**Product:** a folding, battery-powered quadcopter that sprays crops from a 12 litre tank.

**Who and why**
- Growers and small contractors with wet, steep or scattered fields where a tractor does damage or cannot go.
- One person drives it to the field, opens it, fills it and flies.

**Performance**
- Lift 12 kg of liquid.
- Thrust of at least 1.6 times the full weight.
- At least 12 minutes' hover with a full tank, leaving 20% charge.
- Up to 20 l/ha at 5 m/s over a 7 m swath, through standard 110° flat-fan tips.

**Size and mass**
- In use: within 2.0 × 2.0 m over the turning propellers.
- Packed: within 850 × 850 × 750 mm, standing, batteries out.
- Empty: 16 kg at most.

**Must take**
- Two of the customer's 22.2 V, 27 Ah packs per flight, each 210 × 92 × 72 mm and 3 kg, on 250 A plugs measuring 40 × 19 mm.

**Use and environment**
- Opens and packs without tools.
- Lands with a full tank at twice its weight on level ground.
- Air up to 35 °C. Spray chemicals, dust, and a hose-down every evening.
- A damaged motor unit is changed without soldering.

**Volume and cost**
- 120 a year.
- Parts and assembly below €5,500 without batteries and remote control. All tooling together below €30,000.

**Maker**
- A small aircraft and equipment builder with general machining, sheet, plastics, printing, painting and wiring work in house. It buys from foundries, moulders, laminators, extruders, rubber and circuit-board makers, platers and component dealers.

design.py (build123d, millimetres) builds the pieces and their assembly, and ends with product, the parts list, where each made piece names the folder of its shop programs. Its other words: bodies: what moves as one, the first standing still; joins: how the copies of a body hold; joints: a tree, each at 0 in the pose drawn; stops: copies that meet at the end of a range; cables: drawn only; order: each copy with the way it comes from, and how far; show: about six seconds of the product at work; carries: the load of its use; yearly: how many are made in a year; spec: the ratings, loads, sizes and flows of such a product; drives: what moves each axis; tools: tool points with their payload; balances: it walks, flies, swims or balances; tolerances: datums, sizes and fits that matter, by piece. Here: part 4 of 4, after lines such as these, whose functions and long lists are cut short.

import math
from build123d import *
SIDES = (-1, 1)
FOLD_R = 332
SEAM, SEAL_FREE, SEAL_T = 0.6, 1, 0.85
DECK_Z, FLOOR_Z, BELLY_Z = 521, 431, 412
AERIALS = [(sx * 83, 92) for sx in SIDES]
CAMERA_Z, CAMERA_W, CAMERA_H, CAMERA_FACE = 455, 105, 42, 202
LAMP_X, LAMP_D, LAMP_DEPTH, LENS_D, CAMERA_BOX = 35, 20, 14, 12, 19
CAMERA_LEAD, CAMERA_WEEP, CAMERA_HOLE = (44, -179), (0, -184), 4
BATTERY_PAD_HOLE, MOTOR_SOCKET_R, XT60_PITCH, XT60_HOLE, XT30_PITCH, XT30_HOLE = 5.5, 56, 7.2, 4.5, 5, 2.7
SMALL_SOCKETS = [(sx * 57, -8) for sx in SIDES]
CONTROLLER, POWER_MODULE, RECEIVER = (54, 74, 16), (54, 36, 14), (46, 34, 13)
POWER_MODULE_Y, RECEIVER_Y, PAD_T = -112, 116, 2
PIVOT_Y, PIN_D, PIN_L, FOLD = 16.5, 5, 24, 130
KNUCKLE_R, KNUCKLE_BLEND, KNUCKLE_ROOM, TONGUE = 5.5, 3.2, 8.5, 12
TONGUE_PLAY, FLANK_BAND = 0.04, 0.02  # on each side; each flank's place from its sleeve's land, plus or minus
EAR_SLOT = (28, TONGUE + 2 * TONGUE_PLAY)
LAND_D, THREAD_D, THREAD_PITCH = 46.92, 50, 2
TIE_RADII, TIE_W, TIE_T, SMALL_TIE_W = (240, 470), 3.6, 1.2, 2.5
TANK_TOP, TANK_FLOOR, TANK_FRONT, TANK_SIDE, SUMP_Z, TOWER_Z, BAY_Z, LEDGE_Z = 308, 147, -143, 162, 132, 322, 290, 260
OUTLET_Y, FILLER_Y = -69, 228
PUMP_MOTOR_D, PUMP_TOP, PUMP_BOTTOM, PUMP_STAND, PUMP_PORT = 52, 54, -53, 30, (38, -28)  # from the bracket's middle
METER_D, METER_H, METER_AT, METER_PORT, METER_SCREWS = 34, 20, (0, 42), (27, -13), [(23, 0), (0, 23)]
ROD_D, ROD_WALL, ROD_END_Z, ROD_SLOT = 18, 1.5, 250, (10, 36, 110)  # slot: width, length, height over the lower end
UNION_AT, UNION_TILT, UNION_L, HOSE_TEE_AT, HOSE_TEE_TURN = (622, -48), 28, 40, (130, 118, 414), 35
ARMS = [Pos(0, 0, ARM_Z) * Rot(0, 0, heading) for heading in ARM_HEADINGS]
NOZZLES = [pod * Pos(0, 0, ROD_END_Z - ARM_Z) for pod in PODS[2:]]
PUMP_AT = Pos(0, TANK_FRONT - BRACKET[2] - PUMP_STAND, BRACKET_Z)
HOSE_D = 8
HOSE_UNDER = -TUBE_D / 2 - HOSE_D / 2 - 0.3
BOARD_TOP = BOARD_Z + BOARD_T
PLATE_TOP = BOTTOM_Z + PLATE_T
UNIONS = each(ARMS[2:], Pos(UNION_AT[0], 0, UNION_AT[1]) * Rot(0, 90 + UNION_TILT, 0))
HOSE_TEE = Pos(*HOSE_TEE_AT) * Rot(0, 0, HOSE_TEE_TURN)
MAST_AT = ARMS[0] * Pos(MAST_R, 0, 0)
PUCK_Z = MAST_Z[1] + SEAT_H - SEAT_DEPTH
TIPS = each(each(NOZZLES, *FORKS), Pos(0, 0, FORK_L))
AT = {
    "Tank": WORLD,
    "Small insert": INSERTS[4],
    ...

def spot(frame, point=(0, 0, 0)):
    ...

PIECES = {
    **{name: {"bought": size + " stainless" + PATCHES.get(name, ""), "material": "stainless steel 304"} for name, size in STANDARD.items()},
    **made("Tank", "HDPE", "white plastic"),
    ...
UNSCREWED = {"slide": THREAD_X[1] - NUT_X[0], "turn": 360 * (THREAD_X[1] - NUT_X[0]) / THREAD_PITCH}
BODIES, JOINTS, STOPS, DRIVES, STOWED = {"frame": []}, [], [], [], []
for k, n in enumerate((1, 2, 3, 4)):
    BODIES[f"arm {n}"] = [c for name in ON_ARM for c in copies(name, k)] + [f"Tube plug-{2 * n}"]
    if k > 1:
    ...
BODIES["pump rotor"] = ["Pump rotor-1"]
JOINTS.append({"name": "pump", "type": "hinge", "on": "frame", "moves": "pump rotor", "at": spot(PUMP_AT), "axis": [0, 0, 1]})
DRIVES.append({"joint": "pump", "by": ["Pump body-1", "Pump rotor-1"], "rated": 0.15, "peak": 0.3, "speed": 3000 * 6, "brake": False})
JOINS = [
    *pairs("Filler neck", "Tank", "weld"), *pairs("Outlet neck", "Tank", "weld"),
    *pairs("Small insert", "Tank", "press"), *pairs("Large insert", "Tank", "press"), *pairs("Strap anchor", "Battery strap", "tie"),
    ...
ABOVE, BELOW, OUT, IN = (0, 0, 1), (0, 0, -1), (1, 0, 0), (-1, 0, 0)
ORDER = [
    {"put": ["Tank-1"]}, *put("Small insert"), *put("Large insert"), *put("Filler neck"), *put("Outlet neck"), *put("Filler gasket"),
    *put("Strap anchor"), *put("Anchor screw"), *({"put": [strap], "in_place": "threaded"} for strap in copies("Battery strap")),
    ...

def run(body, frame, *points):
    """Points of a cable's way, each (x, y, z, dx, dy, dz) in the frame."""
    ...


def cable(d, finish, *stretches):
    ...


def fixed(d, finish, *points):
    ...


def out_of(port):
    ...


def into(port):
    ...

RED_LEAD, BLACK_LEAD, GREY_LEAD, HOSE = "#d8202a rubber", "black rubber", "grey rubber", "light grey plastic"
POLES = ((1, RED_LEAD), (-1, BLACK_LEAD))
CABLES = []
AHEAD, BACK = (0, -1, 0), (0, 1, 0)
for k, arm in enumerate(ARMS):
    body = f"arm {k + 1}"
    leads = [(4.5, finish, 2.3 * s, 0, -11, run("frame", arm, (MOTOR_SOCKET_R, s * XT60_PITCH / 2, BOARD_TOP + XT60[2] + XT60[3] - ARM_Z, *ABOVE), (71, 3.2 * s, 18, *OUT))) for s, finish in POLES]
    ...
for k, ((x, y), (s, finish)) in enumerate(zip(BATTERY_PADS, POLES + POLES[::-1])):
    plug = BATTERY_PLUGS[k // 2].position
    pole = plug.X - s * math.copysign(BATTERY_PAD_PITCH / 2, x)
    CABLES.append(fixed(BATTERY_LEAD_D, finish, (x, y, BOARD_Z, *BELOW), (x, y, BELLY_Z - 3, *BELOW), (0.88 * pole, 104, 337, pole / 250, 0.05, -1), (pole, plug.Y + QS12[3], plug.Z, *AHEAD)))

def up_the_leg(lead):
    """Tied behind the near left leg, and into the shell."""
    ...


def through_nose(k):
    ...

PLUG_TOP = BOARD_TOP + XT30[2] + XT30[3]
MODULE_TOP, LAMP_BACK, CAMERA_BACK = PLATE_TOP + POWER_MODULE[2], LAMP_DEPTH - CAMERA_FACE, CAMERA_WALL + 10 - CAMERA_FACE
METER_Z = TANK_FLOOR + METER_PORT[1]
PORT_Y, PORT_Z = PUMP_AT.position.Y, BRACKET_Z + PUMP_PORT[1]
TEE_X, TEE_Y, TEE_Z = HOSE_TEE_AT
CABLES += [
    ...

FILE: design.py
    fixed(3, BLACK_LEAD, (-12, METER_AT[1] + 12, 129, -1, 0.3, -0.6), (-60, 48, 118, -1, -0.3, 0), (-104, 30, 123, -1, -0.4, 0.5), (-136, 10, 168, -0.45, -0.3, 0.85), (-168, -19, 240, -0.3, -0.4, 0.85),
          (-170, -35, 290, 0.3, -0.25, 1), *up_the_leg("meter"), (-80, 0, 472, 1, 0.3, 0.3), into("meter")),  # flow meter
    cable(3, BLACK_LEAD, run("frame", MAST_AT, (0, 22, PUCK_Z, *BELOW), (0, 5, 88, *BELOW), (-3, 10, 50, -0.1, 0.2, -1), (-14, 25, 4, -0.1, 0.15, -1), (-16, 33, -28, 0, 0.7, -1)),
          run("frame", Pos(), (-45, -172, 410, 1, 0.1, 0), *through_nose(0), (1, -135, 461, *BACK), into("antenna"))),
    fixed(3, BLACK_LEAD, (5, CAMERA_BACK, CAMERA_Z, *BACK), (15, -180, CAMERA_Z, *OUT), (32, -179.5, CAMERA_Z, *OUT), *((*CAMERA_LEAD, z, *BELOW) for z in (CAMERA_Z - 12, FLOOR_Z)),
          (33, -169, 416, -1, 0.9, 0), *through_nose(1), (14, -130, 464, -0.2, 1, 0.2), (10, -40, 472, *BACK), (10, 70, 474, *BACK), into("camera")),  # camera and lamps
    *(fixed(1.6, RED_LEAD, (s * LAMP_X, LAMP_BACK, CAMERA_Z, *BACK), (s * 28, -181.5, CAMERA_Z + 4, -s, 0, 0.3), (s * 12, -183, CAMERA_Z + 5, -s, 0, 0), (s * 6, CAMERA_BACK, CAMERA_Z + 5, *AHEAD))
      for s in SIDES),
    *(fixed(2.2, finish, (SMALL_SOCKETS[1][0], SMALL_SOCKETS[1][1] + s * XT30_PITCH / 2, PLUG_TOP, *ABOVE), (34, -16 + 2 * s, 500, -1, -0.5, 0), (19 - 1.5 * s, -65, 484, -0.1, -1, -0.7), (19 - 1.5 * s, -102, MODULE_TOP, *BELOW))
      for s, finish in POLES),
    fixed(3, GREY_LEAD, out_of("5 V out"), into("5 V in")),
    fixed(1.6, GREY_LEAD, (-22, -56, BOARD_TOP, *ABOVE), (-22, POWER_MODULE_Y + POWER_MODULE[1] / 2, PLATE_TOP + 9, *AHEAD)),  # from the packs' joint, by a fused track
    fixed(2.5, RED_LEAD, out_of("12 V out"), (-8, -70, 473, *BACK), (-8, 70, 473, *BACK), into("12 V in")),
    fixed(2.5, GREY_LEAD, out_of("link out"), into("link in")),
    # Each aerial's lead lies in a loop on the top plate, so the canopy lifts 250 mm before they are unplugged.
    *(fixed(1.8, BLACK_LEAD, (x, y, DECK_Z + SEAL_T - 8, *BELOW), (x + 2 * s, y - 14, 500, *AHEAD), (s * 88, -8, 500, *AHEAD), (s * 76, -20, 500, -s, 0, 0), (s * 64, -8, 500, *BACK),
            (s * 56, 90, 500, -0.2 * s, 1, 0), (s * 30, 120, 501, -s, 0.25, 0), (s * 12.5, 123, 485, *BELOW), into(f"aerial {s}"))
      for (x, y), s in zip(AERIALS, SIDES)),
    fixed(HOSE_D, "clear", (*spot(AT["Hose fitting"][0], (0, 0, 15)), *BACK), (METER_AT[0], METER_AT[1] - METER_PORT[0], METER_Z, *BACK)),
    fixed(HOSE_D, "clear", (METER_AT[0] - METER_PORT[0], METER_AT[1], METER_Z, *IN), (-62, 6, 133, *AHEAD), (-74, -90, 134, -0.1, -1, 0), (-80, -146, 154, 0.1, -0.75, 0.6), (-PUMP_PORT[0], PORT_Y, PORT_Z, *OUT)),
    fixed(HOSE_D, HOSE, (PUMP_PORT[0], PORT_Y, PORT_Z, *OUT), (115, -156, 163, 1, 0.6, -0.1), (174, -40, 158, 0.2, 1, 0), (186, 60, 192, 0, 0.8, 0.6), (188, 92, 262, -0.2, 0.15, 1),
          (163, 104, 325, -0.55, 0.2, 1), (TEE_X, TEE_Y, TEE_Z - UNION_L / 2, *ABOVE), (TEE_X, TEE_Y, TEE_Z - HOSE_D / 2, *ABOVE))]
FROM_TEE = [run("frame", HOSE_TEE, *((s * x, 0, 0, s, 0, 0) for x in (1, UNION_L / 2))) for s in (1, -1)]
FROM_TEE[1] += run("frame", Pos(), (30, 100, TEE_Z - 10, -1, 0.1, 0), (-112, 128, TEE_Z + 2, -1, 0.45, 0.15))
for arm, n, start, union in zip(ARMS[2:], (3, 4), FROM_TEE, UNIONS):  # the hoses pass under each fold, near its pin
    CABLES.append(cable(HOSE_D, HOSE, start, run("frame", arm, (TIE_RADII[0], 0, HOSE_UNDER, *OUT), (FOLD_R - 40, 5, -33, 1, 0.05, -0.1)),
                        run(f"arm {n}", arm, (FOLD_R + 40, 5, -33, *OUT), (TIE_RADII[1], 0, HOSE_UNDER, *OUT), (550, 0, -26, 1, 0, -0.05)),
                        run(f"arm {n}", union, *((0, 0, -z, *ABOVE) for z in (UNION_L / 2, 1)))))
    CABLES.append(cable(HOSE_D, HOSE, run(f"arm {n}", union, *((0, 0, z, *ABOVE) for z in (1, UNION_L / 2))),
                        run(f"arm {n}", NOZZLES[n - 3], (-24, 0, 132, 0.65, 0, -0.75), (-8, 0, ROD_SLOT[2] - 1, 0.45, 0, -0.9), (0, 0, 76, *BELOW), (0, 0, 1, *BELOW))))

FLOWS = [{"of": "water", "bar": 0.03, "in": [0, FILLER_Y, TOWER_Z], "out": spot(AT["Hose fitting"][0], (0, 0, 14)), "bore": 4},
         {"of": "water", "bar": 3.5, "in": spot(PUMP_AT, (1 - PUMP_PORT[0], 0, PUMP_PORT[1])), "out": spot(PUMP_AT, (PUMP_PORT[0] - 1, 0, PUMP_PORT[1])), "bore": 4},
         *({"of": "water", "bar": 3.5, "in": spot(nozzle, (0, 0, 11)), "out": spot(tip, (0, 0, 9)), "bore": 2} for nozzle, tip in zip(NOZZLES, TIPS[::2]))]

SPIN = {f"rotor {n}": 1800 * (1 if n % 2 else -1) for n in (1, 2, 3, 4)}
PARKED = {joint: value for arm in STOWED for joint, value in arm.items()}
LOOSE = {f"lock {n}.{way}": value for n in (1, 2, 3, 4) for way, value in UNSCREWED.items()}
SHOW = [{"move": {**SPIN, "pump": 3600}, "seconds": 3, "steady": True},
        {"move": LOOSE, "seconds": 0.8},
        {"move": {joint: value + SPIN.get(joint, 0) for joint, value in PARKED.items()}, "seconds": 0.8},
        {"move": {f"fold {n}": FOLD for n in (1, 2, 3, 4)}, "seconds": 1.4},
        {"move": {f"fold {n}": 0 for n in (1, 2, 3, 4)}, "seconds": 1},
        {"move": {**{joint: SPIN.get(joint, 0) for joint in PARKED}, **{joint: value for joint, value in LOOSE.items() if joint in PARKED}}, "seconds": 0.7},
        {"move": dict.fromkeys(LOOSE, 0), "seconds": 0.6}]

# The flanks of tongue and ears are placed from the end face and the land of their sleeve.
TOLERANCES = {name: {"general": "ISO 2768-mK", "datums": [[0, -PIVOT_Y, 0], [way * KNUCKLE_R, -LAND_D / 2, 0]],
                     "features": [{"at": [way * PIN_D, PIVOT_Y, s * width / 2], "place": FLANK_BAND} for s in SIDES]}
              for name, way, width in (("Inner sleeve", -1, TONGUE), ("Outer sleeve", 1, EAR_SLOT[1]))}

product = {
    "name": "Folding 12 litre crop-spraying quadcopter",
    "yearly": 120,
    "pieces": PIECES,
    "bodies": BODIES,
    "joins": JOINS,
    "joints": JOINTS,
    "stops": STOPS,
    "drives": DRIVES,
    "tools": [{"on": "Tank-1", "at": [0, 0, 230], "payload_kg": 12}],
    "balances": True,
    # Supply: 44.4 V from two 6S packs of 27 Ah in series, each with its own protection board, thermistor and fuse, and each held in the tank's bay by a strap.
    # Each has a 250 A plug and 6 AWG leads to the distribution board, for 105 A in a loaded hover and 235 A at peak. Pulling either plug isolates the aircraft; disarming stops the motors.
    # 44.4 V, 58 A peak, fused at 60 A each: XT60 sockets, 12 AWG pairs through the arms to the speed controllers; three 12 AWG phase leads to each motor, 12 V to each position light.
    # 44.4 V, fused at 5 A each: XT30 sockets for the pump (2 A) and the power module (1 A).
    # A fused lead from the packs' joint lets the power module read each pack; both readings go to the flight controller in the 5 V lead.
    # 5 V, 3 A from the power module: flight controller, and through it satellite antenna, height radar and flow meter. 12 V, 3 A: receiver, and through it camera and lamps.
    # Signals from the flight controller: one lead to each speed controller, to the pump, radar, meter, satellite antenna and receiver; a coaxial lead to each aerial.
    # Liquid: sump, strainer, flow meter, pump, tee, rear arms, unions, drop rods, anti-drip valves, four tips.
    # The blue 110-03 tips pass 4.2 l/min at 2.4 bar, which is 20 l/ha over 7 m at 5 m/s; tips 110-01 in the same caps pass 1.7 l/min at 3.5 bar, for 8 l/ha.
    "cables": CABLES,
    "order": ORDER,
    "show": SHOW,
    "tolerances": TOLERANCES,
    "carries": [{"on": ["Tank-1"], "newtons": 180}],
    "spec": {"grams": 15600, "volts": 44.4, "flows": FLOWS, "loads": [{"on": f"Hub-{n}", "newtons": 147, "way": [0, 0, 1]} for n in (1, 2, 3, 4)]},
}
